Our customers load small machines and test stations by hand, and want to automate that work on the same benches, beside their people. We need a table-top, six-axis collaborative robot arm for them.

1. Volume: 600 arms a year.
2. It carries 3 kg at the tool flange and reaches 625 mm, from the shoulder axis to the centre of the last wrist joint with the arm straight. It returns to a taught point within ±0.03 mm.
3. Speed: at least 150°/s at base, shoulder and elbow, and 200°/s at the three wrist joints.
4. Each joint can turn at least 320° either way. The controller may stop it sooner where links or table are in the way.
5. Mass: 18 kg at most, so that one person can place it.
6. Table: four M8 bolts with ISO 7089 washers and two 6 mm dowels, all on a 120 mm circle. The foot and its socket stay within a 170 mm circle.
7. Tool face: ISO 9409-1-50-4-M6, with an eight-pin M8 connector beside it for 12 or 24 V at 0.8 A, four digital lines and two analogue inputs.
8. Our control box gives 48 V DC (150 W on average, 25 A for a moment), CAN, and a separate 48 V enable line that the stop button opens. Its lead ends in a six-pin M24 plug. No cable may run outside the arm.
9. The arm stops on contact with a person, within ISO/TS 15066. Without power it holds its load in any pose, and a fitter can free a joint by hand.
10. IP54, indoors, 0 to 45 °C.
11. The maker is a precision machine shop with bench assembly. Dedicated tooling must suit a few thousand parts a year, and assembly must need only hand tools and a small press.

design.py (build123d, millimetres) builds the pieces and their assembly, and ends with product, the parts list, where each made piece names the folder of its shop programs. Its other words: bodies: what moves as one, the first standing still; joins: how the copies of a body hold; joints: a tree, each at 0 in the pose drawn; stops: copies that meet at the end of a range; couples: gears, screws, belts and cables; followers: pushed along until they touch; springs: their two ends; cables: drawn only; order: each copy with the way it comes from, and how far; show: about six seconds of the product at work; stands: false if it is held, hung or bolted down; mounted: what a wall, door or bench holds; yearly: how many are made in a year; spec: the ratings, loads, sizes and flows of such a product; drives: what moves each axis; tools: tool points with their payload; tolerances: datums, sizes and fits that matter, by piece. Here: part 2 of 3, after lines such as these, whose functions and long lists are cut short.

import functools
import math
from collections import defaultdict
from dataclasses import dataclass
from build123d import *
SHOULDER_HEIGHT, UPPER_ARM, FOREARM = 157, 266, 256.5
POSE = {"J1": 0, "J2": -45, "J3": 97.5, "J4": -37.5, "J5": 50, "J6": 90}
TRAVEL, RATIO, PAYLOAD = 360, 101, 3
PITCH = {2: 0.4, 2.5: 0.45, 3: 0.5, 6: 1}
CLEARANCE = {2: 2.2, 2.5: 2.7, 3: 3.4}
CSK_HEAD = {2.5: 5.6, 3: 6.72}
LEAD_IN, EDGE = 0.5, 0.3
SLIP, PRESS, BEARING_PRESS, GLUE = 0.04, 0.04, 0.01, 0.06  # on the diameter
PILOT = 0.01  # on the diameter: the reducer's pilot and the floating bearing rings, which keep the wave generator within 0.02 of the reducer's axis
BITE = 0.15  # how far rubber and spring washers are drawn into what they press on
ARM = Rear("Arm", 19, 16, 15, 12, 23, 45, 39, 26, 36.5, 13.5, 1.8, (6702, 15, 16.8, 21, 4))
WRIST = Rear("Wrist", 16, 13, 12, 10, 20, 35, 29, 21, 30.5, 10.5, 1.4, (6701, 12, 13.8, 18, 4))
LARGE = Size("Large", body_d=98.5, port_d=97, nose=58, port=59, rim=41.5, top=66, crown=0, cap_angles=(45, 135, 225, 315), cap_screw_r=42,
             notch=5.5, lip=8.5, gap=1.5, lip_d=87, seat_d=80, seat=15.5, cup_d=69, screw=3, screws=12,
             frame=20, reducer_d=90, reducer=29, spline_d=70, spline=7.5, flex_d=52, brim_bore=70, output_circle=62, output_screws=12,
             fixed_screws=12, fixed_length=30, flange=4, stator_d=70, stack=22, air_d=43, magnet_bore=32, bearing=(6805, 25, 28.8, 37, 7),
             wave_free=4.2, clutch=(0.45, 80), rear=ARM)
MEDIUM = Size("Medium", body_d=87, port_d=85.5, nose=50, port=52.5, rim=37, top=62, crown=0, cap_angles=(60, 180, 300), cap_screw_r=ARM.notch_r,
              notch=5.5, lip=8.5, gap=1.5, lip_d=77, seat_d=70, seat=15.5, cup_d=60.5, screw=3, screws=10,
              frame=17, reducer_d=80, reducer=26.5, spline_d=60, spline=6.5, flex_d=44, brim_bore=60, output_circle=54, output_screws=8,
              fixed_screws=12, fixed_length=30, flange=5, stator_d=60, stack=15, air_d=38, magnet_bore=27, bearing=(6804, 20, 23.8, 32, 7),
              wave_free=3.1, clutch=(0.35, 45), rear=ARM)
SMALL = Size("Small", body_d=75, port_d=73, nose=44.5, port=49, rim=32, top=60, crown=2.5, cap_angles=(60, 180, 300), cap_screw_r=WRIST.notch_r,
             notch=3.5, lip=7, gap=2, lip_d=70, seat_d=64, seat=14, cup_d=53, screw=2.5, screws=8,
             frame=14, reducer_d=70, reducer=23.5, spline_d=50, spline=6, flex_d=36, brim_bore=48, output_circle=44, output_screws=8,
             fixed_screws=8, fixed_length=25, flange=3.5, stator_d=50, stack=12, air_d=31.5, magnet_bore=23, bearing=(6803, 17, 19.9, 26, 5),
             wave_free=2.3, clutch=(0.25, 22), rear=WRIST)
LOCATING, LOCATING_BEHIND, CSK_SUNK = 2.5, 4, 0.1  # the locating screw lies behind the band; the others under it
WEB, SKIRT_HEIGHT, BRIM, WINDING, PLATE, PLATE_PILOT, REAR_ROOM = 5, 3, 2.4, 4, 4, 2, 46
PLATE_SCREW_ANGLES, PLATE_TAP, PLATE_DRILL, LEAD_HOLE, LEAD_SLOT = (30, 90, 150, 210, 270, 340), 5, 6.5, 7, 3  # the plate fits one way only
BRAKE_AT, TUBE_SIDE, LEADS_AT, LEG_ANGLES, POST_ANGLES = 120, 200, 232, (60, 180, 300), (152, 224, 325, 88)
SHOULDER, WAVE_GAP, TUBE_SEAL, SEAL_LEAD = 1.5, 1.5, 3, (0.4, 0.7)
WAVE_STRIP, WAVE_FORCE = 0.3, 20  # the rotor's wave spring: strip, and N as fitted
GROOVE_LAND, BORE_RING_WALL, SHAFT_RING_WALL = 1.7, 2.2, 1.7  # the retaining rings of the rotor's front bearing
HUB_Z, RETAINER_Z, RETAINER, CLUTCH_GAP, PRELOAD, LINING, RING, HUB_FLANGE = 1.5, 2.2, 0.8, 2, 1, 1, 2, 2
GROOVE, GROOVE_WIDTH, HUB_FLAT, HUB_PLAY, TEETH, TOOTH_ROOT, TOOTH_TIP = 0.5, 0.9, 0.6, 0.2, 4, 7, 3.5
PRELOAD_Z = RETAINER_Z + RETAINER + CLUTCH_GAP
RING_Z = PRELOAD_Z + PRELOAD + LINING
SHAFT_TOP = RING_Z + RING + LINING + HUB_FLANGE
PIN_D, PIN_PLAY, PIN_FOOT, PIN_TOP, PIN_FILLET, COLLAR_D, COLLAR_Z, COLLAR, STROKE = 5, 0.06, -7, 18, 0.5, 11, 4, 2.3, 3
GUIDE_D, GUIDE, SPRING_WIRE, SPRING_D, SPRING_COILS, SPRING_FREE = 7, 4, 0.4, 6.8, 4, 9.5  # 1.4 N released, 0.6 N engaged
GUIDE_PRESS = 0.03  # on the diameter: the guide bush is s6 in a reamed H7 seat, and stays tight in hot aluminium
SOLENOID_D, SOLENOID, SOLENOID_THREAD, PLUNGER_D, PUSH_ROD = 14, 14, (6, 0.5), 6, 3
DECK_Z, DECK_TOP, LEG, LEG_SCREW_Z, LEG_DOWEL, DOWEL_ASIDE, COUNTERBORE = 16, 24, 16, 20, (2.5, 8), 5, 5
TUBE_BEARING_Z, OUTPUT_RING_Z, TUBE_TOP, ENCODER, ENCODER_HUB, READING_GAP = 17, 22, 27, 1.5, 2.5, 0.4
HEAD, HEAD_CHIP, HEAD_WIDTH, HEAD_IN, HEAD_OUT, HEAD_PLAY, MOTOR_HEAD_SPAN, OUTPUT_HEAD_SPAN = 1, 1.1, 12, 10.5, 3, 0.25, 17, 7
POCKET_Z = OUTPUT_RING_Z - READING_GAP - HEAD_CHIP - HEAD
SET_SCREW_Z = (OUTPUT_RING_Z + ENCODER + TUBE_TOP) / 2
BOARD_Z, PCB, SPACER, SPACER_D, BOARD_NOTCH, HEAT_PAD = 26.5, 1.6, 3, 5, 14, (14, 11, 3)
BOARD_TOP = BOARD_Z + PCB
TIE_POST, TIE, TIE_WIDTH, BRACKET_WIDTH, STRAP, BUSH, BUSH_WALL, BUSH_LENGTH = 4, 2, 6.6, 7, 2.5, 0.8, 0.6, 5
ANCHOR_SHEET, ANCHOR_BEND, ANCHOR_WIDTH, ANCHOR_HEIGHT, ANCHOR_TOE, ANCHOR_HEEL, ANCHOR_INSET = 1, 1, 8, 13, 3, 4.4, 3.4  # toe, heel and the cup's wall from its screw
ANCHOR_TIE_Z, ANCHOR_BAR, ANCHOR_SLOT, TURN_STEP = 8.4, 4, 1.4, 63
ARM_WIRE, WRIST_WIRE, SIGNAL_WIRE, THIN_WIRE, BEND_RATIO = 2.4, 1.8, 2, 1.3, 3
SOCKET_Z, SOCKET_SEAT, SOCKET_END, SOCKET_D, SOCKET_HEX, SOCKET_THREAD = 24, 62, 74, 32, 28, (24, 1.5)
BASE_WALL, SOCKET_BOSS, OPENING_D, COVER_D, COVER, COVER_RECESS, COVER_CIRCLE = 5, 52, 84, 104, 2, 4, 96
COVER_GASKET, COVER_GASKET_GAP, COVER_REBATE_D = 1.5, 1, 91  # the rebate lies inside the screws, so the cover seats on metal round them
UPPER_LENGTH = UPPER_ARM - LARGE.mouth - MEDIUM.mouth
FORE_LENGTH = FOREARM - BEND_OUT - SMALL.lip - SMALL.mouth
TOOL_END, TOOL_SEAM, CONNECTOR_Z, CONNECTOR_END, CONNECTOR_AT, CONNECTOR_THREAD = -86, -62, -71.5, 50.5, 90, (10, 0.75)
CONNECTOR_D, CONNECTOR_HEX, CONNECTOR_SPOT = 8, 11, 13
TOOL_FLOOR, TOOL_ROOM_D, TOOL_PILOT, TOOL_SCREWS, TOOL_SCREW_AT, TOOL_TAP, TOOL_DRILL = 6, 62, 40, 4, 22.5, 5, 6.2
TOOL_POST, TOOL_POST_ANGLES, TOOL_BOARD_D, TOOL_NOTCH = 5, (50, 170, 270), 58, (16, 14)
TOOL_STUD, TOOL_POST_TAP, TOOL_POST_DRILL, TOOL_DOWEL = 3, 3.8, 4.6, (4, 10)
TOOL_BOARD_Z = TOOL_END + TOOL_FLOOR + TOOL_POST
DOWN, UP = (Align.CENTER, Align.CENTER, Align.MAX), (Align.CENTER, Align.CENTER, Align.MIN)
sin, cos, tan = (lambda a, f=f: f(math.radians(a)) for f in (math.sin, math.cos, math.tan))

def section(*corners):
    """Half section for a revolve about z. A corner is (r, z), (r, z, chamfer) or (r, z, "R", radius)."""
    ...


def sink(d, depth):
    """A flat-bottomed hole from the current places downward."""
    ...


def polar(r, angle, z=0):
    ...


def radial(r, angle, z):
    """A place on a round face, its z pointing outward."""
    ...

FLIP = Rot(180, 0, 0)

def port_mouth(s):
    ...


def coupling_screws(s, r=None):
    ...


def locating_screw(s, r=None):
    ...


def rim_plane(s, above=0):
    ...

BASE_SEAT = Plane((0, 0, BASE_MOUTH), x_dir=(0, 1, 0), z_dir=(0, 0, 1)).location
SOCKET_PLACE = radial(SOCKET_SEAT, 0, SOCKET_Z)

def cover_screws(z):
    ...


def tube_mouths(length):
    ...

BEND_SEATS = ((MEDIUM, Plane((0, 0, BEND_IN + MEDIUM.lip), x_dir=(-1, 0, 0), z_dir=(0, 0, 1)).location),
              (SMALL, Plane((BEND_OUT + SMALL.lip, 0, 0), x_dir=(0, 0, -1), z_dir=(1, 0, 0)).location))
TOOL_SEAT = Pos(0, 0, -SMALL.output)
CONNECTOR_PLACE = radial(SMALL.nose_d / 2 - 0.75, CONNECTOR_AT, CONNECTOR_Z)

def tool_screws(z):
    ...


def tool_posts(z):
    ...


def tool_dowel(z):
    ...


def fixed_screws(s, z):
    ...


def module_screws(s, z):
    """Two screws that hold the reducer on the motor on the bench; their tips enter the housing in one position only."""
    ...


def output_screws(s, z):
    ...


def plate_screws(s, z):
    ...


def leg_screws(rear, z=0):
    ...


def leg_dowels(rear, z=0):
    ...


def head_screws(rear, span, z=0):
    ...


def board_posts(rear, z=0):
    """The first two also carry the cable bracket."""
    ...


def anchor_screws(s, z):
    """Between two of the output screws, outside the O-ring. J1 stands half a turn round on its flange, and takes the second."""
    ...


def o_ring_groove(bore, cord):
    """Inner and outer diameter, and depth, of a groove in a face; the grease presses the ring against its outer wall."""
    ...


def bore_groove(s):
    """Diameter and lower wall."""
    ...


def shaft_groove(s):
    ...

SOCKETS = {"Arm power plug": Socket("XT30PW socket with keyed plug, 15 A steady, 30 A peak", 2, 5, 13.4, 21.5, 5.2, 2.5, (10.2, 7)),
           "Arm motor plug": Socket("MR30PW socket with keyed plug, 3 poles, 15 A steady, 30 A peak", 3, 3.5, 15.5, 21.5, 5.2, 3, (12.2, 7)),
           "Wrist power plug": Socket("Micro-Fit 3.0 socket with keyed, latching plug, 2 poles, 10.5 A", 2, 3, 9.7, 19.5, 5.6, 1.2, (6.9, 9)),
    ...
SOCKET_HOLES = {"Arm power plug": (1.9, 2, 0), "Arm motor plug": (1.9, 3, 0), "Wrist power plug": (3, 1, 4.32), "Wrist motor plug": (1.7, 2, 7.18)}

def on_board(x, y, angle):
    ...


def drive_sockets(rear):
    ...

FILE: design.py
def power_stage(rear):
    """The middle of the motor's pins, round which the six transistors lie under the board."""
    kind, place = drive_sockets(rear)["motor"]
    return place * Pos(-SOCKETS[kind].pins, 0)


TOOL_SOCKETS = {"tube power": ("Wrist power plug", on_board(10, 2, 0)), "tube signal": ("Latching plug 3", on_board(21, 9, 0)),
                "tool": ("Latching plug 8", on_board(-10.5, 13, 0))}


def drive_board_outline(rear):
    with BuildSketch() as outline:
        Circle(rear.board_r)
        with Locations([polar(rear.carrier_r + 5, a) for a in (0, LEADS_AT)]):
            RectangleRounded(10, BOARD_NOTCH, 1, mode=Mode.SUBTRACT)
        with Locations(polar(rear.station + 10, BRAKE_AT)):
            SlotCenterToCenter(20, SOLENOID_D + 2, mode=Mode.SUBTRACT)
        with Locations([polar(rear.notch_r, a) for a in SMALL.cap_angles]):
            Circle(4, mode=Mode.SUBTRACT)
        Circle(rear.tube_d / 2 + ENCODER_HUB + 1.25, mode=Mode.SUBTRACT)
    return outline.face()


def tool_board_outline():
    with BuildSketch() as outline:
        Circle(TOOL_BOARD_D / 2)
        with Locations(polar(TOOL_NOTCH[0] + 10, CONNECTOR_AT)):
            RectangleRounded(20, TOOL_NOTCH[1], 2, mode=Mode.SUBTRACT)
    return outline.face()


def bare_board(outline, holes, sockets):
    with BuildPart() as piece:
        extrude(outline, PCB, dir=(0, 0, 1))
        with Locations(holes):
            sink(CLEARANCE[2.5], PCB)
        for kind, place in sockets.values():
            if kind in SOCKET_HOLES:
                s, (d, count, ahead) = SOCKETS[kind], SOCKET_HOLES[kind]
                with Locations(place * Pos(ahead - s.pins, 0, PCB)), GridLocations(0, s.pitch * (s.poles - 1) / max(count - 1, 1), 1, count):
                    sink(d, PCB)
    return piece.part


def make_arm_drive_board():
    return bare_board(drive_board_outline(ARM), board_posts(ARM, PCB), drive_sockets(ARM))


def make_wrist_drive_board():
    return bare_board(drive_board_outline(WRIST), board_posts(WRIST, PCB), drive_sockets(WRIST))


def make_tool_board():
    return bare_board(tool_board_outline(), tool_posts(PCB), TOOL_SOCKETS)


def cable_bracket(rear):
    """A bow round the power plug, on two of the board's screws; the wires are tied to it as they leave the tube"""
    ends, tie = [at.position for at in board_posts(rear)[:2]], polar(rear.tie_r, TUBE_SIDE)
    knees = [(tie * Pos(0, y)).position for y in (-TIE_WIDTH - 1, (tie.inverse() * Pos(ends[1])).position.Y)]
    with BuildPart() as piece:
        with BuildSketch():
            for a, b, width in ((ends[0], knees[0], BRACKET_WIDTH - 1), (*knees, BRACKET_WIDTH), (knees[1], ends[1], BRACKET_WIDTH - 1)):
                SlotCenterPoint((a + b) / 2, b, width)
            with Locations([tie * Pos(0, side * (TIE_WIDTH + 1.5) / 2) for side in (-1, 1)]):
                RectangleRounded(STRAP + 0.7, 1.5, 0.3, mode=Mode.SUBTRACT)
            with Locations(ends):
                Circle(CLEARANCE[2.5] / 2, mode=Mode.SUBTRACT)
        extrude(amount=TIE)
    return piece.part


def make_arm_cable_bracket():
    return cable_bracket(ARM)


def make_wrist_cable_bracket():
    return cable_bracket(WRIST)


def anchor_slots():
    """The heights at which the tie passes the anchor's leg."""
    return [ANCHOR_TIE_Z + side * (ANCHOR_BAR + ANCHOR_SLOT) / 2 for side in (-1, 1)]


def make_tie_anchor():
    """An angle in the output flange's cup, whose wall keeps it from turning. The slack turn ends on its leg, so that no twist or tug
    reaches the plugs beyond; its origin is its screw, x outward"""
    back, t = -ANCHOR_HEEL - ANCHOR_SHEET, ANCHOR_SHEET
    with BuildPart() as piece:
        extrude(section((ANCHOR_TOE, 0), (ANCHOR_TOE, t), (-ANCHOR_HEEL, t, "R", ANCHOR_BEND), (-ANCHOR_HEEL, ANCHOR_HEIGHT), (back, ANCHOR_HEIGHT),
                        (back, 0, "R", ANCHOR_BEND + t)), ANCHOR_WIDTH / 2, both=True)
        fillet(piece.edges().filter_by(Axis.Z).group_by(Axis.X)[-1] + piece.edges().filter_by(Axis.X).group_by(Axis.Z)[-1], LEAD_IN)
        with Locations((0, 0, t)):
            sink(CLEARANCE[2.5], t)
        with BuildSketch(Plane.YZ.offset(back)):
            with Locations([(0, z) for z in anchor_slots()]):
                RectangleRounded(STRAP + 0.7, ANCHOR_SLOT, EDGE)
        extrude(amount=t, mode=Mode.SUBTRACT)
    return piece.part


# ================================================================ bought parts, to catalogue sizes
def turned(*corners):
    with BuildPart() as piece:
        revolve(section(*corners), Axis.Z)
    return piece.part


def plain_ring(bore, outside, z0, z1):
    return turned((bore / 2, z0, EDGE / 2), (outside / 2, z0, EDGE / 2), (outside / 2, z1, EDGE / 2), (bore / 2, z1, EDGE / 2))


def screw(standard, d, length):
    tip, key = d * 0.12, {2: 1.5, 2.5: 2, 3: 2.5}[d] - (standard != "ISO4762") * 0.5
    if standard == "ISO4762":
        r, top = {2: 1.9, 2.5: 2.25, 3: 2.75}[d], d
        head = [(d / 2, 0), (r, 0), (r, top, d / 12)]
    elif standard == "ISO7380":
        r, top = {2.5: (2.35, 1.4), 3: (2.85, 1.65)}[d]
        head = [(d / 2, 0), (r, 0), (r, 0.15 * top), (r * 0.91, 0.4 * top), (key * 0.6, top)]
    else:
        r, top = CSK_HEAD[d] / 2, 0
        head = [(d / 2, d / 2 - r), (r, 0)]
    with BuildPart() as piece:
        revolve(section((0, -length), (d / 2, -length, tip), *head, (0, top)), Axis.Z)
        with BuildSketch(Plane.XY.offset(top)):
            RegularPolygon(key / 2, 6, major_radius=False)
        extrude(amount=-0.44 * d, mode=Mode.SUBTRACT)
    return piece.part


def set_screw(d, length):
    with BuildPart() as piece:
        revolve(section((0, -length), (d / 2, -length, d * 0.12), (d / 2, 0), (0, 0)), Axis.Z)
        with BuildSketch():
            RegularPolygon(d * 0.225, 6, major_radius=False)
        extrude(amount=-0.55 * d, mode=Mode.SUBTRACT)
    return piece.part


def dowel(d, length):
    return turned((0, 0), (d / 2, 0, d / 10), (d / 2, length, d / 10), (0, length))


def post_thread(length):
    return min(length - 0.5, 7)


def hex_post(d, length, stud):
    with BuildPart() as piece:
        with BuildSketch():
            RegularPolygon(d / 2 + 1, 6, major_radius=False, rotation=30)
        extrude(amount=length)
        Cylinder(d / 2, stud, align=DOWN)
        with Locations((0, 0, length)):
            sink(d, post_thread(length))
    return piece.part


def bearing_ring(s, outer):
    """A sealed bearing. The outer ring is drawn with its balls, which run in the inner ring's groove"""
    _, bore, split_d, outside, width = s.bearing
    r, edge = (split_d / 2 + 0.04, outside / 2) if outer else (split_d / 2, bore / 2)
    groove = min(0.5, width / 10)
    return turned((edge, 0, EDGE), (r, 0), (r, width / 2 - 0.8), (r - groove, width / 2), (r, width / 2 + 0.8), (r, width), (edge, width, EDGE))


def circular_spline(s):
    bore, r = s.flex_d / 2 + 0.2, (s.spline_d - SLIP) / 2
    with BuildPart() as piece:
        revolve(section((bore, s.spline_z), (r, s.spline_z, EDGE), (r, s.spline_z + s.spline), (bore, s.spline_z + s.spline)), Axis.Z)
        with Locations(output_screws(s, s.spline_z + s.spline)):
            sink(CLEARANCE[3], s.spline)
    return piece.part


def race(s, play):
    """The vee in which the crossed rollers run."""
    r, middle = s.spline_d / 2 + 0.5 + play, (s.ring_z + s.brim_z - BRIM) / 2
    return (r, middle - 2.5), (r + 2.5, middle), (r, middle + 2.5)


def roller_inner_ring(s):
    low, high, vee = s.spline_z + s.spline, s.brim_z - BRIM - 0.6, race(s, 0)
    with BuildPart() as piece:
        revolve(section((s.flex_d / 2 + 0.6, low), (vee[0][0], low), *vee, (vee[0][0], high), (s.flex_d / 2 + 0.6, high)), Axis.Z)
        with Locations([at * FLIP for at in output_screws(s, low)]):
            sink(3, 7)
    return piece.part


def roller_outer_ring(s):
    low, high, vee, r = s.ring_z, s.brim_z - BRIM, race(s, 0.04), s.reducer_d / 2 - 0.02
    with BuildPart() as piece:
        revolve(section((vee[0][0], low), (r, low), (r, high), (vee[0][0], high), *vee[::-1]), Axis.Z)
        with Locations(*fixed_screws(s, high), *module_screws(s, high)):
            sink(CLEARANCE[3], high - low)
    return piece.part


def flexspline(s):  # drawn round and without teeth, like its wave generator and circular spline
    r, low, brim, rim = s.flex_d / 2, s.spline_z + 1, s.brim_z - BRIM, s.reducer_d / 2 - 0.1
    with BuildPart() as piece:
        revolve(section((r - 0.5, low), (r + 0.15, low), (r + 0.15, low + s.spline), (r, low + s.spline), (r, brim), (rim, brim), (rim, s.brim_z),
                        (s.brim_bore / 2, s.brim_z, EDGE), (s.brim_bore / 2, brim + 0.5), (r - 0.5, brim + 0.5)), Axis.Z)
        with Locations(*fixed_screws(s, s.brim_z), *module_screws(s, s.brim_z)):
            sink(CLEARANCE[3], BRIM)
    return piece.part


def wave_generator(s):
    bore, r, low = s.rear.shaft_end / 2, s.flex_d / 2 - 0.55, s.spline_z + 1
    high = low + s.spline
    return turned((bore, low), (r - 4, low), (r - 4, low + 1), (r - 1, low + 1), (r - 1, low), (r, low), (r, high), (r - 1, high), (r - 1, high - 1),
                  (r - 4, high - 1), (r - 4, high), (bore + 2.5, high), (bore + 2.5, s.spline_z + 12), (bore, s.spline_z + 12))


def stator(s):
    r, air, low, high = (s.stator_d - GLUE) / 2, s.air_d / 2 + 0.4, s.stack_z, s.stack_z + s.stack
    with BuildPart() as piece:
        revolve(section((air, low), (r, low, EDGE), (r, high, EDGE), (air, high)), Axis.Z)
        with BuildSketch(Plane.XY.offset(low - WINDING)):
            with PolarLocations((air + r - 1.5) / 2, 12):
                RectangleRounded(r - air - 3, air * 0.46, 1.5)
        extrude(amount=s.stack + 2 * WINDING)
    return piece.part


def magnet_ring(s):
    return plain_ring(s.magnet_bore, s.air_d, s.stack_z, s.stack_z + s.stack)


def waved_ring(bore, outside, gap, strip, waves=3):
    """It stands on z = 0 and is taller than its gap."""
    rise = (gap + 2 * BITE - strip) / 2
    rims = [Edge.make_spline([polar(d / 2, a, rise * (1 + cos(waves * a)) - BITE).position for a in range(0, 360, 15)], periodic=True) for d in (bore, outside)]
    with BuildPart() as piece:
        add(Solid.extrude(Face.make_surface_from_curves(*rims), (0, 0, strip)))
    return piece.part


def wave_spring(s):
    return waved_ring(s.bearing[3] - 5, s.bearing[3] - 0.5, WAVE_GAP, WAVE_STRIP)


def clutch_spring(s):
    return waved_ring(s.rear.hub_d + 0.8, s.rear.hub_d + 5.6, CLUTCH_GAP, s.clutch[0])


def lining(rear):
    return turned((rear.hub_d / 2 + HUB_PLAY, 0), (rear.ring_d / 2, 0), (rear.ring_d / 2, LINING), (rear.hub_d / 2 + HUB_PLAY, LINING))


def retaining_ring(rear):  # its two flat turns are drawn as one
    return plain_ring(rear.hub_d - 2 * GROOVE, rear.hub_d + 5.6, RETAINER_Z, RETAINER_Z + RETAINER)


def bore_ring(s):  # a spiral ring, drawn as one turn
    d = bore_groove(s)[0]
    return plain_ring(d - 2 * BORE_RING_WALL, d, s.bore_ring_z, s.bore_ring_z + RETAINER)


def shaft_ring(s):  # a spiral ring, drawn as one turn
    d, z = shaft_groove(s)
    return plain_ring(d, d + 2 * SHAFT_RING_WALL, z, z + RETAINER)


def o_ring(bore, cord):
    with BuildPart() as piece:
        Torus((bore + cord) / 2, cord / 2)
    return piece.part


def lip_seal(bore, outside, width):
    """Its back lies on z = 0, and its open side faces the grease."""
    r, rim, lip = bore / 2, outside / 2 + BITE, width - 1
    return turned((r + 0.2, 0), (rim, 0), (rim, width), (rim - 0.9, width), (rim - 0.9, 1), (r + 0.7, 1), (r + 0.7, lip + 0.5), (r + 0.2, lip + 0.5),
                  (r - BITE - SLIP, lip), (r + 0.2, lip - 0.8))


def lead_grommet(length):
    r = LEAD_HOLE / 2
    return turned((r - 1, -length), (r + BITE, -length, EDGE), (r + BITE, 0), (r + 1, 0), (r + 1, 1, EDGE), (r - 1, 1, EDGE))


def wire_bush(rear):
    """It lines an end of the wire tube, at z = 0, and lets the wires slide. Its slit, by which it goes round them, is drawn shut"""
    r, bore = (rear.tube_bore + PRESS) / 2, rear.tube_bore / 2 - BUSH_WALL
    return turned((bore, -BUSH, "R", BUSH_WALL), (r + 0.9, -BUSH), (r + 0.9, 0), (r, 0), (r, BUSH_LENGTH, EDGE), (bore, BUSH_LENGTH))


def cable_tie(width, under, over):
    """Drawn tight round a bar that lies on z = 0 and round the wires under and over it."""
    with BuildPart() as piece:
        with BuildSketch(Plane.YZ):
            with Locations((0, (over - under) / 2)):
                RectangleRounded(width + 2, under + over + 2, 1.5)
                Rectangle(width, under + over, mode=Mode.SUBTRACT)
        extrude(amount=STRAP / 2, both=True)
        with Locations((0, 0, over + 0.5)):
            Box(4.5, 4.5, 3.5, align=UP)
    return piece.part


def pin_guide():  # its lead-in goes first
    r = (GUIDE_D + GUIDE_PRESS) / 2
    return turned((PIN_D / 2, 0, EDGE / 2), (r, 0, LEAD_IN), (r, GUIDE), (PIN_D / 2, GUIDE, EDGE / 2))


def solenoid_coil():
    nose, tip, top, rod, bore = SOLENOID_THREAD[0] / 2, PIN_TOP + STROKE, DECK_TOP + SOLENOID, PUSH_ROD / 2 + SLIP, PLUNGER_D / 2 + SLIP
    return turned((rod, tip), (nose, tip), (nose, DECK_TOP), (SOLENOID_D / 2, DECK_TOP), (SOLENOID_D / 2, top, LEAD_IN), (rod, top),
                  (rod, top - 1), (bore, top - 1), (bore, DECK_TOP + 1), (rod, DECK_TOP + 1))


def solenoid_plunger():
    """Its rod only pushes the pin, which runs in guides of its own; a finger on its tail frees the brake."""
    rod, low, high, tail = PUSH_ROD / 2, DECK_TOP + 1, DECK_TOP + SOLENOID - 1 - STROKE, DECK_TOP + SOLENOID + 1
    return turned((0, PIN_TOP), (rod, PIN_TOP, EDGE), (rod, low), (PLUNGER_D / 2, low), (PLUNGER_D / 2, high), (rod, high), (rod, tail, EDGE), (0, tail))


def motor_encoder_ring(rear):
    return plain_ring(rear.hub_d + SLIP, rear.encoder_d, SHAFT_TOP, SHAFT_TOP + ENCODER)


def set_screw_place(rear, length):
    """That far out from the wire tube, on the side where the housing's rim is low."""
    return radial((rear.tube_d - PILOT) / 2 + length, TUBE_SIDE, SET_SCREW_Z)


def output_encoder_ring(rear):
    """It stands on the bearing's inner ring, which sets its reading gap."""
    bore, foot, low, hub = rear.tube_d / 2, rear.bearing[2] / 2, TUBE_BEARING_Z + rear.bearing[4], rear.tube_d / 2 + ENCODER_HUB
    with BuildPart() as piece:
        revolve(section((bore, low), (foot, low), (foot, OUTPUT_RING_Z), (rear.encoder_d / 2, OUTPUT_RING_Z), (rear.encoder_d / 2, OUTPUT_RING_Z + ENCODER),
                        (hub, OUTPUT_RING_Z + ENCODER), (hub, TUBE_TOP), (bore, TUBE_TOP)), Axis.Z)
        with Locations(set_screw_place(rear, ENCODER_HUB + 1)):
            sink(2, ENCODER_HUB + 2)
    return piece.part


def read_head(span):
    """It lies on z = 0 with its sensor up and its screws on the y axis."""
    with BuildPart() as piece:
        with BuildSketch():
            with Locations(((HEAD_OUT - HEAD_IN) / 2, 0)):
                RectangleRounded(HEAD_OUT + HEAD_IN, HEAD_WIDTH, 2)
            SlotCenterToCenter(span, 4.5, rotation=90)
            with GridLocations(0, span, 1, 2):
                Circle(CLEARANCE[2] / 2, mode=Mode.SUBTRACT)
        extrude(amount=HEAD)
        with Locations((2 - HEAD_IN, 0, HEAD)):
            Box(3, 5, HEAD_CHIP, align=UP)
    return piece.part


def heat_pad():  # drawn as squeezed
    with BuildPart() as piece:
        Box(*HEAT_PAD[:2], BOARD_Z - DECK_TOP + BITE, align=UP)
    return piece.part


def board_socket(name):
    s, behind = SOCKETS[name], (Align.MAX, Align.CENTER, Align.MIN)
    with BuildPart() as piece:
        if s.plug:
            Box(s.plug[1], s.plug[0], s.height, align=behind)
            with Locations((-s.plug[1], 0)):
                Box(s.depth - s.plug[1], s.width, s.height, align=behind)
        else:
            Box(s.depth, s.width, s.height - 3, align=UP)
            Box(s.depth - 0.6, s.width - 1.6, s.height, align=UP)
    return piece.part


def base_socket():
    r, out, thread = SOCKET_D / 2, SOCKET_END - SOCKET_SEAT, SOCKET_THREAD[0] / 2
    with BuildPart() as piece:
        revolve(section((0, -12), (thread, -12), (thread, 0), (r, 0), (r, out, 1), (r - 4, out), (r - 4, 3), (0, 3)), Axis.Z)
        with BuildSketch(Plane.XY.offset(out / 3)):
            Circle(r + 1)
            RegularPolygon(SOCKET_HEX / 2, 6, major_radius=False, mode=Mode.SUBTRACT)
        extrude(amount=out, mode=Mode.SUBTRACT)
        with Locations((0, 0, 3)):
            Cylinder(1.2, out - 1, align=UP)
            with PolarLocations(7, 5):
                Cylinder(1, out - 5, align=UP)
    return piece.part


def tool_connector():
    """Its lead's plug passes the thread's hole end on."""
    r, neck, out = CONNECTOR_THREAD[0] / 2, CONNECTOR_D / 2, CONNECTOR_END - CONNECTOR_PLACE.position.Y
    with BuildPart() as piece:
        revolve(section((0, -8), (r, -8), (r, 0), (neck, 0), (neck, 4), (5.5, 4, LEAD_IN), (5.5, out, LEAD_IN), (neck, out), (neck, out - 5), (0, out - 5)), Axis.Z)
        with BuildSketch():
            RegularPolygon(CONNECTOR_HEX / 2, 6, major_radius=False)
        extrude(amount=2)
    return piece.part


# ================================================================ the chain of frames, from the base to the tool
def on_output(s, mouth):
    """The frame of the joint whose output flange sits in that seat."""
    return mouth * Pos(0, 0, s.output)


def by_port(s, mouth):
    """The frame of the housing whose port is that seat."""
    return mouth * port_mouth(s).inverse()


HOUSING, OUTPUT = {}, {}
OUTPUT["J1"] = on_output(LARGE, BASE_SEAT)
HOUSING["J1"] = OUTPUT["J1"] * Rot(0, 0, 180 + POSE["J1"])
OUTPUT["J2"] = on_output(LARGE, HOUSING["J1"] * port_mouth(LARGE))
HOUSING["J2"] = OUTPUT["J2"] * Rot(0, 0, POSE["J2"])
UPPER_PLACE = HOUSING["J2"] * port_mouth(LARGE)
HOUSING["J3"] = by_port(MEDIUM, UPPER_PLACE * tube_mouths(UPPER_LENGTH)[1])
OUTPUT["J3"] = HOUSING["J3"] * Rot(0, 0, POSE["J3"])
BEND_PLACE = OUTPUT["J3"] * Pos(0, 0, -MEDIUM.output) * BEND_SEATS[0][1].inverse()
FORE_PLACE = BEND_PLACE * BEND_SEATS[1][1]
HOUSING["J4"] = by_port(SMALL, FORE_PLACE * tube_mouths(FORE_LENGTH)[1])
for this, following in (("J4", "J5"), ("J5", "J6")):
    OUTPUT[this] = HOUSING[this] * Rot(0, 0, POSE[this])
    HOUSING[following] = by_port(SMALL, OUTPUT[this] * Pos(0, 0, -SMALL.output))
OUTPUT["J6"] = TOOL_PLACE = HOUSING["J6"] * Rot(0, 0, POSE["J6"])

# Each axis: its size, the link that holds its housing, the link that holds its output flange, rated and peak N m, degrees a second.
# Rated is the motor (0.8, 0.45 or 0.25 N m) through 101:1 at 75%, or the reducer's average limit if that is less; peak is the reducer's.
AXES = {"J1": (LARGE, "shoulder", "base", 60, 107, 178), "J2": (LARGE, "upper arm", "shoulder", 60, 107, 178),
        "J3": (MEDIUM, "upper arm", "forearm", 33, 70, 178), "J4": (SMALL, "forearm", "wrist 1", 11, 28, 237),
        "J5": (SMALL, "wrist 1", "wrist 2", 11, 28, 237), "J6": (SMALL, "wrist 2", "tool", 11, 28, 237)}
LINKS = ["base", "shoulder", "upper arm", "forearm", "wrist 1", "wrist 2", "tool"]

# ================================================================ where each copy lies, what holds it, and when it goes in
PLACES, BODIES = defaultdict(list), defaultdict(list, {link: [] for link in LINKS})
JOINS, JOINTS, COUPLES, FOLLOWERS, STOPS, SPRINGS, DRIVES, CLOSING = [], [], [], [], [], [], [], []


def put(piece, place, body):
    PLACES[piece].append(place)
    BODIES[body].append(name := f"{piece}-{len(PLACES[piece])}")
    return name


def last(piece):
    return f"{piece}-{len(PLACES[piece])}"


def put_all(piece, frame, places, body):
    return [put(piece, frame * at, body) for at in places]


def point(frame, x=0, y=0, z=0):
    return [round(v, 3) for v in (frame * Pos(x, y, z)).position]


def way(frame, x=0, y=0, z=1):
    return [round(v, 5) for v in ((frame * Pos(x, y, z)).position - frame.position).normalized()]


def step(names, frame=None, side=1, travel=30):
    """These copies come in along the frame's z, from above or (side -1) from below."""
    names = [names] if isinstance(names, str) else list(names)
    return {"put": names, "from": way(frame, z=side), "travel": travel} if frame else {"put": names}


def group(name, *steps):
    return {"group": name, "steps": list(steps)}


def turns_housing(axis):
    return LINKS.index(AXES[axis][1]) > LINKS.index(AXES[axis][2])


def twist(axis):
    """How far the joint's output stands from its zero, seen from the housing."""
    return -POSE[axis] if turns_housing(axis) else POSE[axis]


def anchor_place(axis):
    s = AXES[axis][0]
    return HOUSING[axis] * Rot(0, 0, twist(axis)) * anchor_screws(s, s.spline_z - WEB)[0] * FLIP


def fit_board(name, piece, place, sockets, body):
    board = put(piece, place, body)
    plugs = [put(kind, place * at * Pos(0, 0, PCB), body) for kind, at in sockets.values()]
    JOINS.extend([plug, board, "solder"] for plug in plugs)
    return group(name, step(board), step(plugs, place, 1, 15))


def fit_coupling(s, mouth, body, band_piece):
    """The locating screw, the screws round the lip, and the band over them."""
    at = mouth * locating_screw(s)
    steps = [step(put(f"Countersunk screw M{LOCATING}x{8 if s is SMALL else 12}", at, body), at, 1, 14)]
    steps += [step(put(f"Countersunk screw M{s.screw}x8", mouth * at, body), mouth * at, 1, 10) for at in coupling_screws(s)]
    # The band is a closed ring, stretched over the housing and rolled into its groove
    return steps + [{"put": [put(band_piece, mouth, body)], "in_place": "opened"}]


def fit_bearing(number, place, inner_body, outer_body):
    return [put(f"Bearing {number} inner ring", place, inner_body), put(f"Bearing {number} outer ring", place, outer_body)]


def fit_brake_wheel(axis, plate, shaft):
    """The slip clutch. Nothing on it is adjusted: the groove fixes the spring's height, and 0.1 of wear costs a fourteenth of its force."""
    s, rotor, wheel = AXES[axis][0], f"{axis} rotor", f"{axis} toothed ring"
    hub, preload, retainer, ring = (put(f"{s.rear.name} {piece}", plate, rotor) for piece in ("brake hub", "preload ring", "retaining ring", "motor encoder ring"))
    lower, upper = put_all(f"{s.rear.name} lining", plate, [Pos(0, 0, RING_Z - LINING), Pos(0, 0, RING_Z + RING)], rotor)
    teeth, spring = put(f"{s.rear.name} toothed ring", plate, wheel), put(f"{s.name} clutch spring", plate * Pos(0, 0, PRELOAD_Z - CLUTCH_GAP), rotor)
    JOINS.extend([[hub, shaft, "press"], [upper, hub, "glue"], [lower, preload, "glue"], [ring, hub, "glue"]])
    JOINTS.append({"name": f"{axis} clutch", "type": "hinge", "on": rotor, "moves": wheel, "at": point(plate), "axis": way(plate), "holds_by": [lower, teeth]})
    return group(f"{axis} brake wheel",
                 step(hub), step(upper, plate, -1, 12), step(teeth, plate, -1, 10), group(f"{axis} pressure plate", step(preload), step(lower, plate, 1, 5)),
                 step(f"@{axis} pressure plate", plate, -1, 10), step(spring, plate, -1, 6), {"put": [retainer], "in_place": "wound"}, step(ring, plate, 1, 5))


def fit_carrier(axis, plate):
    s, fixed, driven, *_ = AXES[axis]
    rear, head = s.rear, plate * Pos(s.rear.station, 0)
    deck = put(f"{rear.name} carrier", plate, fixed)
    guide = put("Pin guide", plate * polar(rear.station, BRAKE_AT, DECK_Z + GUIDE) * FLIP, fixed)
    bearing = fit_bearing(rear.bearing[0], plate * Pos(0, 0, TUBE_BEARING_Z), driven, fixed)
    JOINS.extend([[guide, deck, "press"], [bearing[1], deck, "press"]])
    return deck, group(
        f"{axis} carrier",
        step(deck), step(guide, plate, -1, 25), step(bearing, plate, 1, 10),
        step(put("Motor read head", head * Pos(0, 0, DECK_Z) * FLIP, fixed), plate, -1, 20),
        step(put_all("Cap screw M2x4", plate, [at * FLIP for at in head_screws(rear, MOTOR_HEAD_SPAN, DECK_Z - HEAD)], fixed), plate, -1, 22),
        step(put("Output read head", head * Pos(0, 0, POCKET_Z), fixed), plate, 1, 10),
        step(put_all("Cap screw M2x4", plate, head_screws(rear, OUTPUT_HEAD_SPAN, POCKET_Z + HEAD), fixed), plate, 1, 10))

def fit_joint(axis):
    """Builds one joint on the bench."""
    s, fixed, driven, rated, peak, speed = AXES[axis]
    rear, size = s.rear, s.name
    frame, out, rotor, brake, core = HOUSING[axis], OUTPUT[axis], f"{axis} rotor", f"{axis} brake pin", f"{axis} plunger"
    plate = frame * Pos(0, 0, s.plate_z)
    station = plate * polar(rear.station, BRAKE_AT)

    case = put(f"{size} housing", frame, fixed)
    can = put(f"{size} motor housing", frame, fixed)
    winding = put(f"{size} stator", frame, fixed)
    shaft = put(f"{size} rotor shaft", frame, rotor)
    magnets = put(f"{size} magnet ring", frame, rotor)
    front, back = (fit_bearing(s.bearing[0], frame * Pos(0, 0, z), rotor, fixed) for z in (s.front_bearing_z, s.rear_bearing_z))
    wave = put(f"{size} wave spring", plate * Pos(0, 0, -SHOULDER - WAVE_GAP), fixed)
    lid = put(f"{size} rear plate", plate, fixed)
    guide = put("Pin guide", station * Pos(0, 0, -GUIDE), fixed)
    dowels = put_all("Dowel 2.5x8", plate, leg_dowels(rear, -LEG_DOWEL[1] / 2), fixed)
    grommet = put("Long lead grommet" if s is LARGE else "Lead grommet", plate * polar(rear.leg_r, LEADS_AT), fixed)
    cam = put(f"{size} wave generator", frame, rotor)
    tube_seal = put(f"{rear.name} tube seal", frame * Pos(0, 0, s.spline_z + 1 + TUBE_SEAL) * FLIP, rotor)  # its back stands on the shaft's end
    # Grease holds the O-rings in their grooves as the faces close; the reducer comes sealed between its own rings.
    brim_seal = put(f"{size} brim O-ring", frame * Pos(0, 0, s.brim_z + o_ring_groove(*s.brim_o_ring)[2] / 2), fixed)
    spline_seal = put(f"{size} spline O-ring", out * Pos(0, 0, s.spline_z - o_ring_groove(*s.spline_o_ring)[2] / 2), driven)
    flex, outer = put(f"{size} flexspline", frame, fixed), put(f"{size} crossed roller outer ring", frame, fixed)
    spline, inner = put(f"{size} circular spline", out, driven), put(f"{size} crossed roller inner ring", out, driven)
    seal = put(f"{size} lip seal", frame * Pos(0, 0, -s.nose), fixed)
    flange, tube = put(f"{size} output flange", out, driven), put(f"{size} wire tube", out, driven)
    bush = put(f"{rear.name} wire bush", frame * Pos(0, 0, s.plate_z + TUBE_TOP) * FLIP, driven)
    spring, pin = put("Brake spring", station, fixed), put("Brake pin", station, brake)
    coil, plunger = put("Solenoid coil", station, fixed), put("Solenoid plunger", station, core)
    deck, carrier_steps = fit_carrier(axis, plate)
    pads = put_all("Heat pad", plate, [Pos(0, 0, DECK_TOP) * power_stage(rear)] * (rear is ARM), fixed)
    bracket_z, lock = BOARD_TOP + TIE_POST, plate * set_screw_place(rear, 3)
    bracket = put(f"{rear.name} cable bracket", plate * Pos(0, 0, bracket_z), fixed)
    tie = put("Cable tie", plate * polar(rear.tie_r, TUBE_SIDE, bracket_z), fixed)
    cover, foam = put(f"{size} cap", frame, fixed), put(f"{size} gasket", frame * rim_plane(s).location, fixed)

    JOINS.extend([[winding, can, "glue"], [magnets, shaft, "glue"], [front[0], shaft, "press"], [back[0], shaft, "press"], [front[1], can, "press"], [lid, can, "press"],
                  [cam, shaft, "press"], [tube_seal, cam, "press"], [seal, case, "press"], [tube, flange, "press"], [tie, bracket, "tie"], [foam, cover, "glue"],
                  *([piece, lid, "press"] for piece in (guide, grommet, *dowels)), [bush, tube, "press"], *([pad, deck, "glue"] for pad in pads)])
    parent, child = (driven, fixed) if turns_housing(axis) else (fixed, driven)
    JOINTS.extend([
        # There is no hard stop: the output encoder counts its turns, with or without power, and within this range the controller halts
        # before links meet each other or the table
        {"name": axis, "type": "hinge", "on": parent, "moves": child, "at": point(frame), "axis": way(frame), "range": [-TRAVEL - POSE[axis], TRAVEL - POSE[axis]]},
        {"name": rotor, "type": "hinge", "on": fixed, "moves": rotor, "at": point(frame), "axis": way(frame)},
        # Drawn under power: the coil's field holds the plunger down on the pin. Without it the spring lifts the collar between the teeth.
        {"name": f"{axis} solenoid", "type": "slide", "on": fixed, "moves": core, "at": point(station), "axis": way(frame), "range": [0, STROKE],
         "holds_by": [coil, plunger]},
        {"name": f"{axis} brake", "type": "slide", "on": fixed, "moves": brake, "at": point(station), "axis": way(frame), "range": [0, STROKE]}])
    COUPLES.append({"follows": rotor, "drive": axis, "ratio": -RATIO if turns_housing(axis) else RATIO, "between": [cam, flex if turns_housing(axis) else spline], "unit": True})
    FOLLOWERS.append({"joint": f"{axis} brake", "between": [pin, plunger], "toward": 1})
    STOPS.extend({"joint": f"{axis} solenoid", "at": end, "between": [plunger, coil]} for end in (0, STROKE))
    SPRINGS.append({"copy": spring, "from": [fixed, point(station)], "to": [brake, point(station, z=COLLAR_Z)]})
    DRIVES.append({"joint": axis, "by": [winding, magnets], "rated": rated, "peak": peak, "speed": speed, "brake": True})
    CLOSING.extend([
        step(bush, frame, 1, 20),
        step(put_all("Bracket post", plate, board_posts(rear, BOARD_TOP)[:2], fixed), frame, 1, 15), step(bracket, frame, 1, 15),
        step(put_all("Button screw M2.5x16", plate, board_posts(rear, bracket_z + TIE)[:2], fixed), frame, 1, 25),
        {"put": [tie], "in_place": "tied"},
        group(f"{axis} cap", step(cover), step(foam, frame * rim_plane(s).location, -1, 10)), step(f"@{axis} cap", frame, 1, 50),
        step(put_all("Bright screw M3x8" if s is SMALL else "Button screw M3x8", frame, [polar(s.cap_screw_r, a, s.top - s.notch) for a in s.cap_angles], fixed), frame, 1, 15)])

    return group(
        axis,
        step(case),
        group(f"{axis} module",
              step(can), step(front, frame, 1, 50), {"put": [put(f"{size} bore ring", frame, fixed)], "in_place": "wound"}, step(winding, frame, 1, 50),
              group(rotor, step(shaft), step(magnets, frame, 1, 60), step(back, frame, 1, 30)),
              step(f"@{rotor}", frame, 1, 80), {"put": [put(f"{size} shaft ring", frame, rotor)], "in_place": "wound"}, step(wave, frame, 1, 20),
              step(lid, frame, 1, 30), step([guide, grommet, *dowels], frame, 1, 10),
              step(put_all("Cap screw M2x8", frame, plate_screws(s, s.plate_z), fixed), frame, 1, 10),
              step(cam, frame, -1, 15), step(tube_seal, frame, -1, 5), step(brim_seal, frame, -1, 35), step([flex, outer, spline, inner], frame, -1, 40),
              step(put_all(f"Cap screw M3x{s.fixed_length}", frame, [at * FLIP for at in module_screws(s, s.ring_z)], fixed), frame, -1, 45),
              fit_brake_wheel(axis, plate, shaft), step(f"@{axis} brake wheel", frame, 1, 20), step(spring, frame, 1, 20), step(pin, frame, 1, 25),
              carrier_steps, step(f"@{axis} carrier", frame, 1, 25),
              step(put_all("Cap screw M2.5x25", plate, leg_screws(rear, LEG_SCREW_Z), fixed), frame, 1, 32)),
        step(f"@{axis} module", frame, -1, 110),
        step(put_all(f"Cap screw M3x{s.fixed_length}", frame, [at * FLIP for at in fixed_screws(s, s.ring_z)], fixed), frame, -1, 45),
        step(seal, frame, -1, 10),
        group(f"{axis} output", step(flange), step(tube, frame, -1, 115), step(spline_seal, frame, 1, 110)),
        step(f"@{axis} output", frame, -1, 115),
        step(put_all("Cap screw M3x16", out, [at * FLIP for at in output_screws(s, s.spline_z - WEB)], driven), frame, -1, 35),
        step(put("Tie anchor", anchor_place(axis), driven), frame, -1, 20),
        step(put("Button screw M2.5x5", anchor_place(axis) * Pos(0, 0, ANCHOR_SHEET), driven), frame, -1, 20),
        step(put(f"{size} sliding ring", out * Pos(0, 0, -s.output), driven), frame, -1, 25),
        step(put(f"{rear.name} output encoder ring", plate, driven), frame, 1, 15), step(put("Set screw M2x3", lock, driven), lock, 1, 5),
        step([coil, plunger], frame, 1, 15),
        step([*pads, *put_all("Board post", plate, board_posts(rear, BOARD_Z - SPACER), fixed)], frame, 1, 20),
        fit_board(f"{axis} board", f"{rear.name} drive board", plate * Pos(0, 0, BOARD_Z), drive_sockets(rear), fixed),
        step(f"@{axis} board", frame, 1, 30),
        step(put_all("Button screw M2.5x10", plate, board_posts(rear, BOARD_TOP)[2:], fixed), frame, 1, 25),
        step(put_all("Wrist cap post" if s is SMALL else "Cap post", frame, [polar(s.cap_screw_r, a, s.lug_z) for a in s.cap_angles], fixed), frame, 1, 45))


def thread_wires(axis, travel=25):
    """With the joint at its zero, the wires go up the bare tube, the power plug first and the signal plug after it. Only then does the slit bush
    go round them and into the tube; the slack turn is laid, and its end tied to the anchor."""
    s, _, driven, *_ = AXES[axis]
    bush = put(f"{s.rear.name} wire bush", HOUSING[axis] * Pos(0, 0, s.mouth_z), driven)
    tie = put("Thick anchor tie" if s is LARGE else "Thin anchor tie",
              anchor_place(axis) * Plane((-ANCHOR_HEEL, 0, ANCHOR_TIE_Z), x_dir=(0, 1, 0), z_dir=(-1, 0, 0)).location, driven)
    JOINS.extend([[bush, last(f"{s.name} wire tube"), "press"], [tie, last("Tie anchor"), "tie"]])
    return [step(bush, HOUSING[axis], -1, travel), {"put": [tie], "in_place": "tied"}]


def mount_by_output(axis, link, piece):
    s, seat = AXES[axis][0], OUTPUT[axis] * Pos(0, 0, -AXES[axis][0].output)
    return [step(f"@{piece}", seat, 1, 25), *fit_coupling(s, seat, link, f"{s.name} band")]


def mount_by_port(axis, link, band_piece):
    s, seat = AXES[axis][0], HOUSING[axis] * port_mouth(AXES[axis][0])
    return [fit_joint(axis), step(f"@{axis}", seat, -1, 25), *fit_coupling(s, seat, link, band_piece), *thread_wires(axis)]


def fit_base_cover():
    cover = put("Base cover", Pos(0, 0, COVER_RECESS - COVER), "base")
    foam = put("Cover gasket", Pos(0, 0, COVER_RECESS + COVER_GASKET_GAP - COVER_GASKET), "base")
    JOINS.append([foam, cover, "glue"])
    return [group("base cover", step(cover), step(foam, FLOOR, 1, 10)), step("@base cover", FLOOR, -1, 10)]


# The screws of the six caps go in dry, and are locked by a nylon patch.
# Every other screw, and every post, goes in with medium-strength threadlocker.
# The tool flange is bedded in sealing compound over its whole face: its M6 holes run through to the joint.
# Each section of the wiring comes with its plugs on. It is threaded through its joint
# and tied while the output flange's cup is open, J1's through the base's floor; its tail goes on into the next link as that coupling is closed
FLOOR = Location()
TOOL_FLANGE, TOOL_PIN = put("Tool flange", TOOL_PLACE, "tool"), put("Dowel 4x10", TOOL_PLACE * tool_dowel(TOOL_END - TOOL_DOWEL[1] / 2), "tool")
JOINS.append([TOOL_PIN, TOOL_FLANGE, "press"])
ORDER = [
    step(put("Base", FLOOR, "base")),
    step(put("Base socket", SOCKET_PLACE, "base"), SOCKET_PLACE, 1, 25),
    fit_joint("J1"), *mount_by_output("J1", "base", "J1"), *thread_wires("J1", SHOULDER_HEIGHT),
    *fit_base_cover(),
    step(put_all("Button screw M3x8", FLOOR, cover_screws(COVER_RECESS - COVER), "base"), FLOOR, -1, 15),
    group("J2 with its wires", fit_joint("J2"), step("@J2"), *thread_wires("J2")), *mount_by_output("J2", "shoulder", "J2 with its wires"),
    step(put("Upper arm", UPPER_PLACE, "upper arm"), UPPER_PLACE, 1, 25), *fit_coupling(LARGE, UPPER_PLACE, "upper arm", "Large collar"),
    *mount_by_port("J3", "upper arm", "Medium collar"),
    step(put("Elbow bend", BEND_PLACE, "forearm"), BEND_PLACE, -1, 25), *fit_coupling(MEDIUM, BEND_PLACE * BEND_SEATS[0][1], "forearm", "Medium band"),
    step(put("Forearm", FORE_PLACE, "forearm"), FORE_PLACE, 1, 25), *fit_coupling(SMALL, FORE_PLACE, "forearm", "Small band"),
    *mount_by_port("J4", "forearm", "Small band"),
    *mount_by_port("J5", "wrist 1", "Small band"),
    *mount_by_port("J6", "wrist 2", "Small band"),
    group("tool end",
          step(TOOL_FLANGE), step(TOOL_PIN, TOOL_PLACE, 1, 10), step(put("Tool body", TOOL_PLACE, "tool"), TOOL_PLACE, 1, 15),
          step(put_all("Cap screw M3x10", TOOL_PLACE, tool_screws(TOOL_END + TOOL_FLOOR), "tool"), TOOL_PLACE, 1, 45),
          step(put_all("Tool board post", TOOL_PLACE, tool_posts(TOOL_END + TOOL_FLOOR), "tool"), TOOL_PLACE, 1, 45),
          fit_board("tool board", "Tool board", TOOL_PLACE * Pos(0, 0, TOOL_BOARD_Z), TOOL_SOCKETS, "tool"), step("@tool board", TOOL_PLACE, 1, 40),
          step(put_all("Button screw M2.5x5", TOOL_PLACE, tool_posts(TOOL_BOARD_Z + PCB), "tool"), TOOL_PLACE, 1, 40),
          step(put("Tool connector", TOOL_PLACE * CONNECTOR_PLACE, "tool"), TOOL_PLACE * CONNECTOR_PLACE, 1, 15)),
    step("@tool end", TOOL_PLACE, -1, 25), *fit_coupling(SMALL, TOOL_PLACE * TOOL_SEAT, "tool", "Small band"),
    *CLOSING]


# ================================================================ wiring
BUNDLE, ENTRY = ((-0.6, 1.25), (-0.6, -1.25), (-2.8, 0)), 2.6  # black, red and signal in a wire tube; the height of a side plug's wires
ARM_DROPS = ((3.3, -3), (5.5, 1))  # where the black and the red wire go down the notch of the arm's board, from the carrier's edge


def strand(d, colour, route):
    """A cable through its corners (body, place), bent round each at three diameters, or at the radius that follows."""
    ways = [(b[1] - a[1]).normalized() for a, b in zip(route, route[1:])]
    through = [(*route[0][:2], ways[0])]
    for (body, place, *radius), before, after in zip(route[1:], ways, ways[1:]):
        reach = max(1.5, max([BEND_RATIO * d, *radius]) * tan(before.get_angle(after) / 2))
        through += [(body, place - before * reach, before), (body, place + after * reach, after)]
    through.append((*route[-1][:2], ways[-1]))
    through = [a for a, b in zip(through, through[1:]) if (b[1] - a[1]).dot(a[2]) > 0.3] + through[-1:]
    return {"d": d, "finish": f"{colour} plastic", "through": [[body, [round(v, 2) for v in place], [round(v, 4) for v in to]] for body, place, to in through]}


def corners(body, frame, *places):
    return [(body, (frame * Pos(*tuple(place)[:3])).position, *tuple(place)[3:]) for place in places]


def pole(sockets, key, k=None, out=0, board_top=BOARD_TOP):
    """Where the wire of pole k, or the whole cable, is that far out of its plug."""
    kind, place = sockets[key]
    s = SOCKETS[kind]
    y = 0 if k is None else (k - (s.poles - 1) / 2) * s.pitch
    return (place * (Pos(out, y, board_top + ENTRY) if s.plug else Pos(0, y, board_top + s.height + out))).position


def level(place, z):
    return Vector(place.X, place.Y, z)


def hop(sockets, key, d, onto):
    """Up from an upright plug, across, and down to a place."""
    start = pole(sockets, key)
    z = max(start.Z, onto.Z) + BEND_RATIO * d
    return [start, level(start, z), level(onto, z), onto]


def plate_of(axis):
    return HOUSING[axis] * Pos(0, 0, AXES[axis][0].plate_z)


def tube_leg(axis, k, d):
    """From the drive board through the tie, and loose through both bushes of the wire tube."""
    s, fixed, driven, *_ = AXES[axis]
    sockets, side, (x, y) = drive_sockets(s.rear), Rot(0, 0, TUBE_SIDE), BUNDLE[k]
    if k < 2:
        z, start = BOARD_TOP + ENTRY, corners(fixed, plate_of(axis), pole(sockets, "tube power", k))
    else:
        z = BOARD_TOP + TIE_POST + TIE + d / 2
        start = corners(fixed, plate_of(axis), pole(sockets, "tube signal"), pole(sockets, "tube signal", out=2 * BEND_RATIO * d),
                        polar(s.rear.tie_r + 4, TUBE_SIDE, z).position)
    return [*start, *corners(fixed, plate_of(axis) * side, (x, y, z), (x, y, DECK_Z)),
            *corners(driven, HOUSING[axis] * Rot(0, 0, twist(axis) / 2) * side, (x, y, (s.plate_z + s.mouth_z) / 2)),
            *corners(driven, HOUSING[axis] * Rot(0, 0, twist(axis)) * side, (x, y, s.mouth_z + 2 * BUSH_LENGTH), (x, y, s.mouth_z - 8.3 - x))]


def looped_leg(axis, k, d):
    """Below the tube a slack turn lies free in the output flange's cup, and opens and closes as the joint turns. It ends in the anchor's tie."""
    s, _, driven, *_ = AXES[axis]
    frame, (x, y) = HOUSING[axis] * Rot(0, 0, twist(axis)), BUNDLE[k]
    turn = [polar(s.cup_d / 2 - 4 + y, TUBE_SIDE + 180 + (TURN_STEP * n or -3 * y), s.mouth_z - 8.3 - x).position for n in range(5)]
    out, z = d * (1.5, 0.5, 1)[k] - ANCHOR_HEEL, ANCHOR_TIE_Z + (1 if k < 2 else -1) * (ANCHOR_BAR - d) / 2
    return [*tube_leg(axis, k, d), *corners(driven, frame, turn[0], *((*place, 12) for place in turn[1:])),
            *corners(driven, anchor_place(axis), (out, ANCHOR_WIDTH + 1, z, 12), (out, -BEND_RATIO * d - (3 if k < 2 else 5), z))]


def port_leg(axis, k, d, into_arm=False):
    """From the drive board down its notch, and through the window into the port."""
    s, fixed, *_ = AXES[axis]
    sockets, z = drive_sockets(s.rear), 7 - k
    if k < 2 and s.rear is ARM:
        drop = Vector(ARM.carrier_r + ARM_DROPS[k][0], ARM_DROPS[k][1], BOARD_TOP + ENTRY)
        route = [pole(sockets, "port power", k), pole(sockets, "port power", k, 2.3), drop, level(drop, z)]
    elif k < 2:
        drop = pole(sockets, "port power", k, BEND_RATIO * d)
        route = [pole(sockets, "port power", k), drop, level(drop, z)]
    else:
        route = hop(sockets, "port signal", d, Vector(s.rear.carrier_r + 2.5, 1.5 - BOARD_NOTCH / 2, z + 2))
    return corners(fixed, plate_of(axis), *route) + corners(fixed, HOUSING[axis], (s.mouth + 50, 0, 3 * (1 - k), 30)) * into_arm


def harness(k):
    """The seven sections of one wire of the bus, each with its diameter. k: 0 the black wire, 1 the red one, 2 the signal cable."""
    thick, thin = (ARM_WIRE, WRIST_WIRE) if k < 2 else (SIGNAL_WIRE, SIGNAL_WIRE)
    x, y = BUNDLE[k]
    key = ("tube power", k) if k < 2 else ("tube signal", None)
    tool = [pole(TOOL_SOCKETS, *key, out, TOOL_BOARD_Z + PCB) for out in (10 if k < 2 else 7, 0)]
    return [(thick, corners("base", SOCKET_PLACE, (2 * x, 2 * y, -12), (2 * x, 2 * y, -35, 12)) + looped_leg("J1", k, thick)[::-1]),
            (thick, port_leg("J1", k, thick) + looped_leg("J2", k, thick)[::-1]),
            (thick, port_leg("J2", k, thick, True) + port_leg("J3", k, thick, True)[::-1]),
            (thin, looped_leg("J3", k, thin) + corners("forearm", BEND_PLACE, (5, 3 * (1 - k), 5, 25)) + port_leg("J4", k, thin, True)[::-1]),
            (thin, looped_leg("J4", k, thin) + port_leg("J5", k, thin)[::-1]),
            (thin, looped_leg("J5", k, thin) + port_leg("J6", k, thin)[::-1]),
            (thin, looped_leg("J6", k, thin) + corners("tool", TOOL_PLACE, *tool))]


def joint_leads(axis):
    """Three motor phases, the winding's thermistor, the solenoid's pair and the two encoder cables, each to its socket on the drive board."""
    s, body, *_ = AXES[axis]
    rear, sockets, d, leads = s.rear, drive_sockets(s.rear), s.rear.phase_wire, []
    winding_z, head_z = s.stack_z + s.stack + WINDING - s.plate_z, POCKET_Z + THIN_WIRE / 2
    grommet = [(polar(rear.leg_r, LEADS_AT) * polar(1.35, a, 6)).position for a in (225, 45, 135, 315)]
    for k, colour in enumerate(("yellow", "green", "blue")):
        drop = pole(sockets, "motor", k, BEND_RATIO * d)
        leads.append((d, colour, [level(grommet[k], winding_z), grommet[k], level(drop, DECK_Z - 3), drop, pole(sockets, "motor", k)]))
    routes = (("thermistor", "white", polar(rear.carrier_r + 1.5, LEADS_AT - 10, DECK_Z - 3), [grommet[3], level(grommet[3], winding_z)]),
              ("brake", "white", polar(rear.station, BRAKE_AT, DECK_TOP + SOLENOID) * Pos(0, 2 - SOLENOID_D / 2), []),
              ("motor encoder", "grey", polar(rear.board_r + 1.3, -30, DECK_Z - HEAD), [(rear.station, -MOTOR_HEAD_SPAN / 2 - 2.25, DECK_Z - HEAD)]),
              ("output encoder", "grey", polar(rear.board_r + 1.3, 30, head_z), [(rear.carrier_r + 3.5, 4, head_z), (rear.station + HEAD_OUT, 4, head_z)]))
    leads += [(THIN_WIRE, colour, hop(sockets, key, THIN_WIRE, onto.position) + rest) for key, colour, onto, rest in routes]
    return [strand(d, colour, corners(body, plate_of(axis), *route)) for d, colour, route in leads]


def tool_lead():
    end = pole(TOOL_SOCKETS, "tool", board_top=TOOL_BOARD_Z + PCB)
    return strand(2.5, "grey", corners("tool", TOOL_PLACE, (CONNECTOR_PLACE * Pos(0, 0, -8)).position, (0, end.Y, end.Z), end))


CABLES = [*(strand(d, colour, route) for k, colour in enumerate(("black", "red", "purple")) for d, route in harness(k)),
          *(lead for axis in AXES for lead in joint_leads(axis)), tool_lead()]

# ================================================================ list of pieces
RED, BLACK, STEEL, DARK_STEEL = "#f23b40 paint", "#2e2e30 paint", "steel", "blackened steel"
SCREWS = {"Cap": ("ISO4762", ((2, 4), (2, 8), (2.5, 25), (3, 10), (3, 16), (3, 25), (3, 30))), "Set": ("ISO4026", ((2, 3),)),
          "Button": ("ISO7380", ((2.5, 5), (2.5, 10), (2.5, 16), (3, 8))), "Countersunk": ("ISO10642", ((2.5, 8), (2.5, 12), (3, 8)))}
POSTS = {"Cap post": (3, round(LARGE.cap_post), 5), "Wrist cap post": (3, round(SMALL.cap_post), 5), "Tool board post": (2.5, TOOL_POST, TOOL_STUD)}
SPACERS = {"Board post": SPACER, "Bracket post": TIE_POST}
GROMMETS = {"Lead grommet": PLATE, "Long lead grommet": PLATE + PLATE_PILOT}
# length, and what it goes round: width, under and over the bar's underside
TIES = {"Cable tie": (100, TIE_WIDTH, ARM_WIRE, TIE + SIGNAL_WIRE),
        "Thick anchor tie": (80, ANCHOR_BAR, 2 * ARM_WIRE, ANCHOR_SHEET), "Thin anchor tie": (60, ANCHOR_BAR, 2 * WRIST_WIRE, ANCHOR_SHEET)}
PIECES = {}


def made(name, material, finish):
    PIECES[name] = {"folder": name.lower().replace(" ", "_"), "material": material, "finish": finish}


def bought(name, what, material, finish, grams, **more):
    PIECES[name] = {"bought": what, "material": material, "finish": finish, "grams": grams, **more}


def thread(male, d, start, end, pitch=None):
    return {"male": male, "d": d, "pitch": pitch or PITCH[d], "from": list(start), "to": list(end)}


made("Base", "aluminium A356", BLACK)
made("Base cover", "aluminium 5052-H32", "aluminium")
made("Cover gasket", "foam", "black rubber")
made("Upper arm", "aluminium 6061-T6", RED)
made("Elbow bend", "aluminium A356", RED)
made("Forearm", "aluminium 6061-T6", RED)
made("Tool body", "aluminium 6061-T6", BLACK)
made("Tool flange", "aluminium 6061-T6", "#555558 anodised")
made("Large collar", "rubber NBR", "#2e2e30 rubber")
made("Medium collar", "rubber NBR", "#2e2e30 rubber")
made("Brake pin", "alloy steel 42CrMo4", STEEL)
made("Brake spring", "spring steel", STEEL)
made("Tool board", "FR4", "green plastic")
# grams: crossed roller outer and inner ring, circular spline, flexspline, wave generator, stator, magnet ring
for s, torque, amps, grams in ((LARGE, 0.8, 7, (330, 215, 90, 60, 75, 440, 110)), (MEDIUM, 0.45, 4, (255, 150, 60, 42, 48, 235, 65)),
                               (SMALL, 0.25, 3, (195, 100, 38, 38, 30, 130, 35))):
    made(f"{s.name} housing", "aluminium A356", RED)
    made(f"{s.name} cap", "PC-ABS", "#3a3a3c plastic")
    made(f"{s.name} gasket", "foam", "black rubber")
    made(f"{s.name} band", "rubber NBR", "#2e2e30 rubber")
    made(f"{s.name} sliding ring", "acetal (POM)", "#4a4a4c plastic")
    made(f"{s.name} wire tube", "alloy steel 42CrMo4", STEEL)
    made(f"{s.name} rotor shaft", "alloy steel 42CrMo4", STEEL)
    made(f"{s.name} output flange", "steel C45", DARK_STEEL)
    for piece in ("motor housing", "rear plate"):
        made(f"{s.name} {piece}", "aluminium 6061-T6", "aluminium")
    reducer = f"strain wave reducer, hat type, size {s.frame}, 100:1{', high torque' * (s is not SMALL)}, with crossed roller bearing"
    for piece, mass in zip(("crossed roller outer ring", "crossed roller inner ring", "circular spline", "flexspline", "wave generator"), grams):
        bought(f"{s.name} {piece}", reducer, "bearing steel 100Cr6", STEEL, mass)
    PIECES[f"{s.name} crossed roller inner ring"]["threads"] = [thread(False, 3, hole.position, hole.position + (0, 0, 7)) for hole in output_screws(s, s.spline_z + s.spline)]
    motor = f"frameless brushless motor {s.stator_d} x {s.stack}, 48 V, {torque} N m at {amps} A, with winding thermistor"
    bought(f"{s.name} stator", motor, "copper", "copper", grams[5])  # copper coils on laminated iron
    bought(f"{s.name} magnet ring", motor, "steel", "nickel", grams[6])  # magnets on a steel sleeve
    bought(f"{s.name} lip seal", f"rotary shaft seal {s.seat_d} x {s.reducer_d} x {s.seal}, NBR", "rubber NBR", "black rubber", 4)
    bought(f"{s.name} wave spring", f"wave spring washer for a {s.bearing[3]} bore, strip {WAVE_STRIP}, {WAVE_FORCE} N at {WAVE_GAP} high, {s.wave_free} free",
           "spring steel", DARK_STEEL, 0.5, flexible=True)
    bought(f"{s.name} clutch spring", f"wave spring for a {s.rear.hub_d} shaft, strip {s.clutch[0]}, {s.clutch[1]} N at {CLUTCH_GAP} high, 3.4 free",
           "spring steel", DARK_STEEL, round(1.4 * s.clutch[0], 2), flexible=True)
    for piece, what, d in (("bore ring", "bore", s.bearing[3]), ("shaft ring", "shaft", s.bearing[1])):
        bought(f"{s.name} {piece}", f"spiral retaining ring for a {d} {what}, {RETAINER} thick, graded in steps of 0.05", "spring steel", DARK_STEEL, round(d / 27, 1), flexible=True)
    for piece, (bore, cord) in (("spline", s.spline_o_ring), ("brim", s.brim_o_ring)):
        PIECES[f"{s.name} {piece} O-ring"] = {"bought": f"ORING {bore}x{cord}", "material": "rubber NBR"}
    number, bore, _, outside, width = s.bearing
    for ring in ("inner", "outer"):  # C3 leaves clearance when both rings are pressed
        PIECES[f"Bearing {number} {ring} ring"] = {"bought": f"ball bearing {number}-2RS C3, {bore} x {outside} x {width}", "material": "bearing steel 100Cr6", "finish": STEEL}
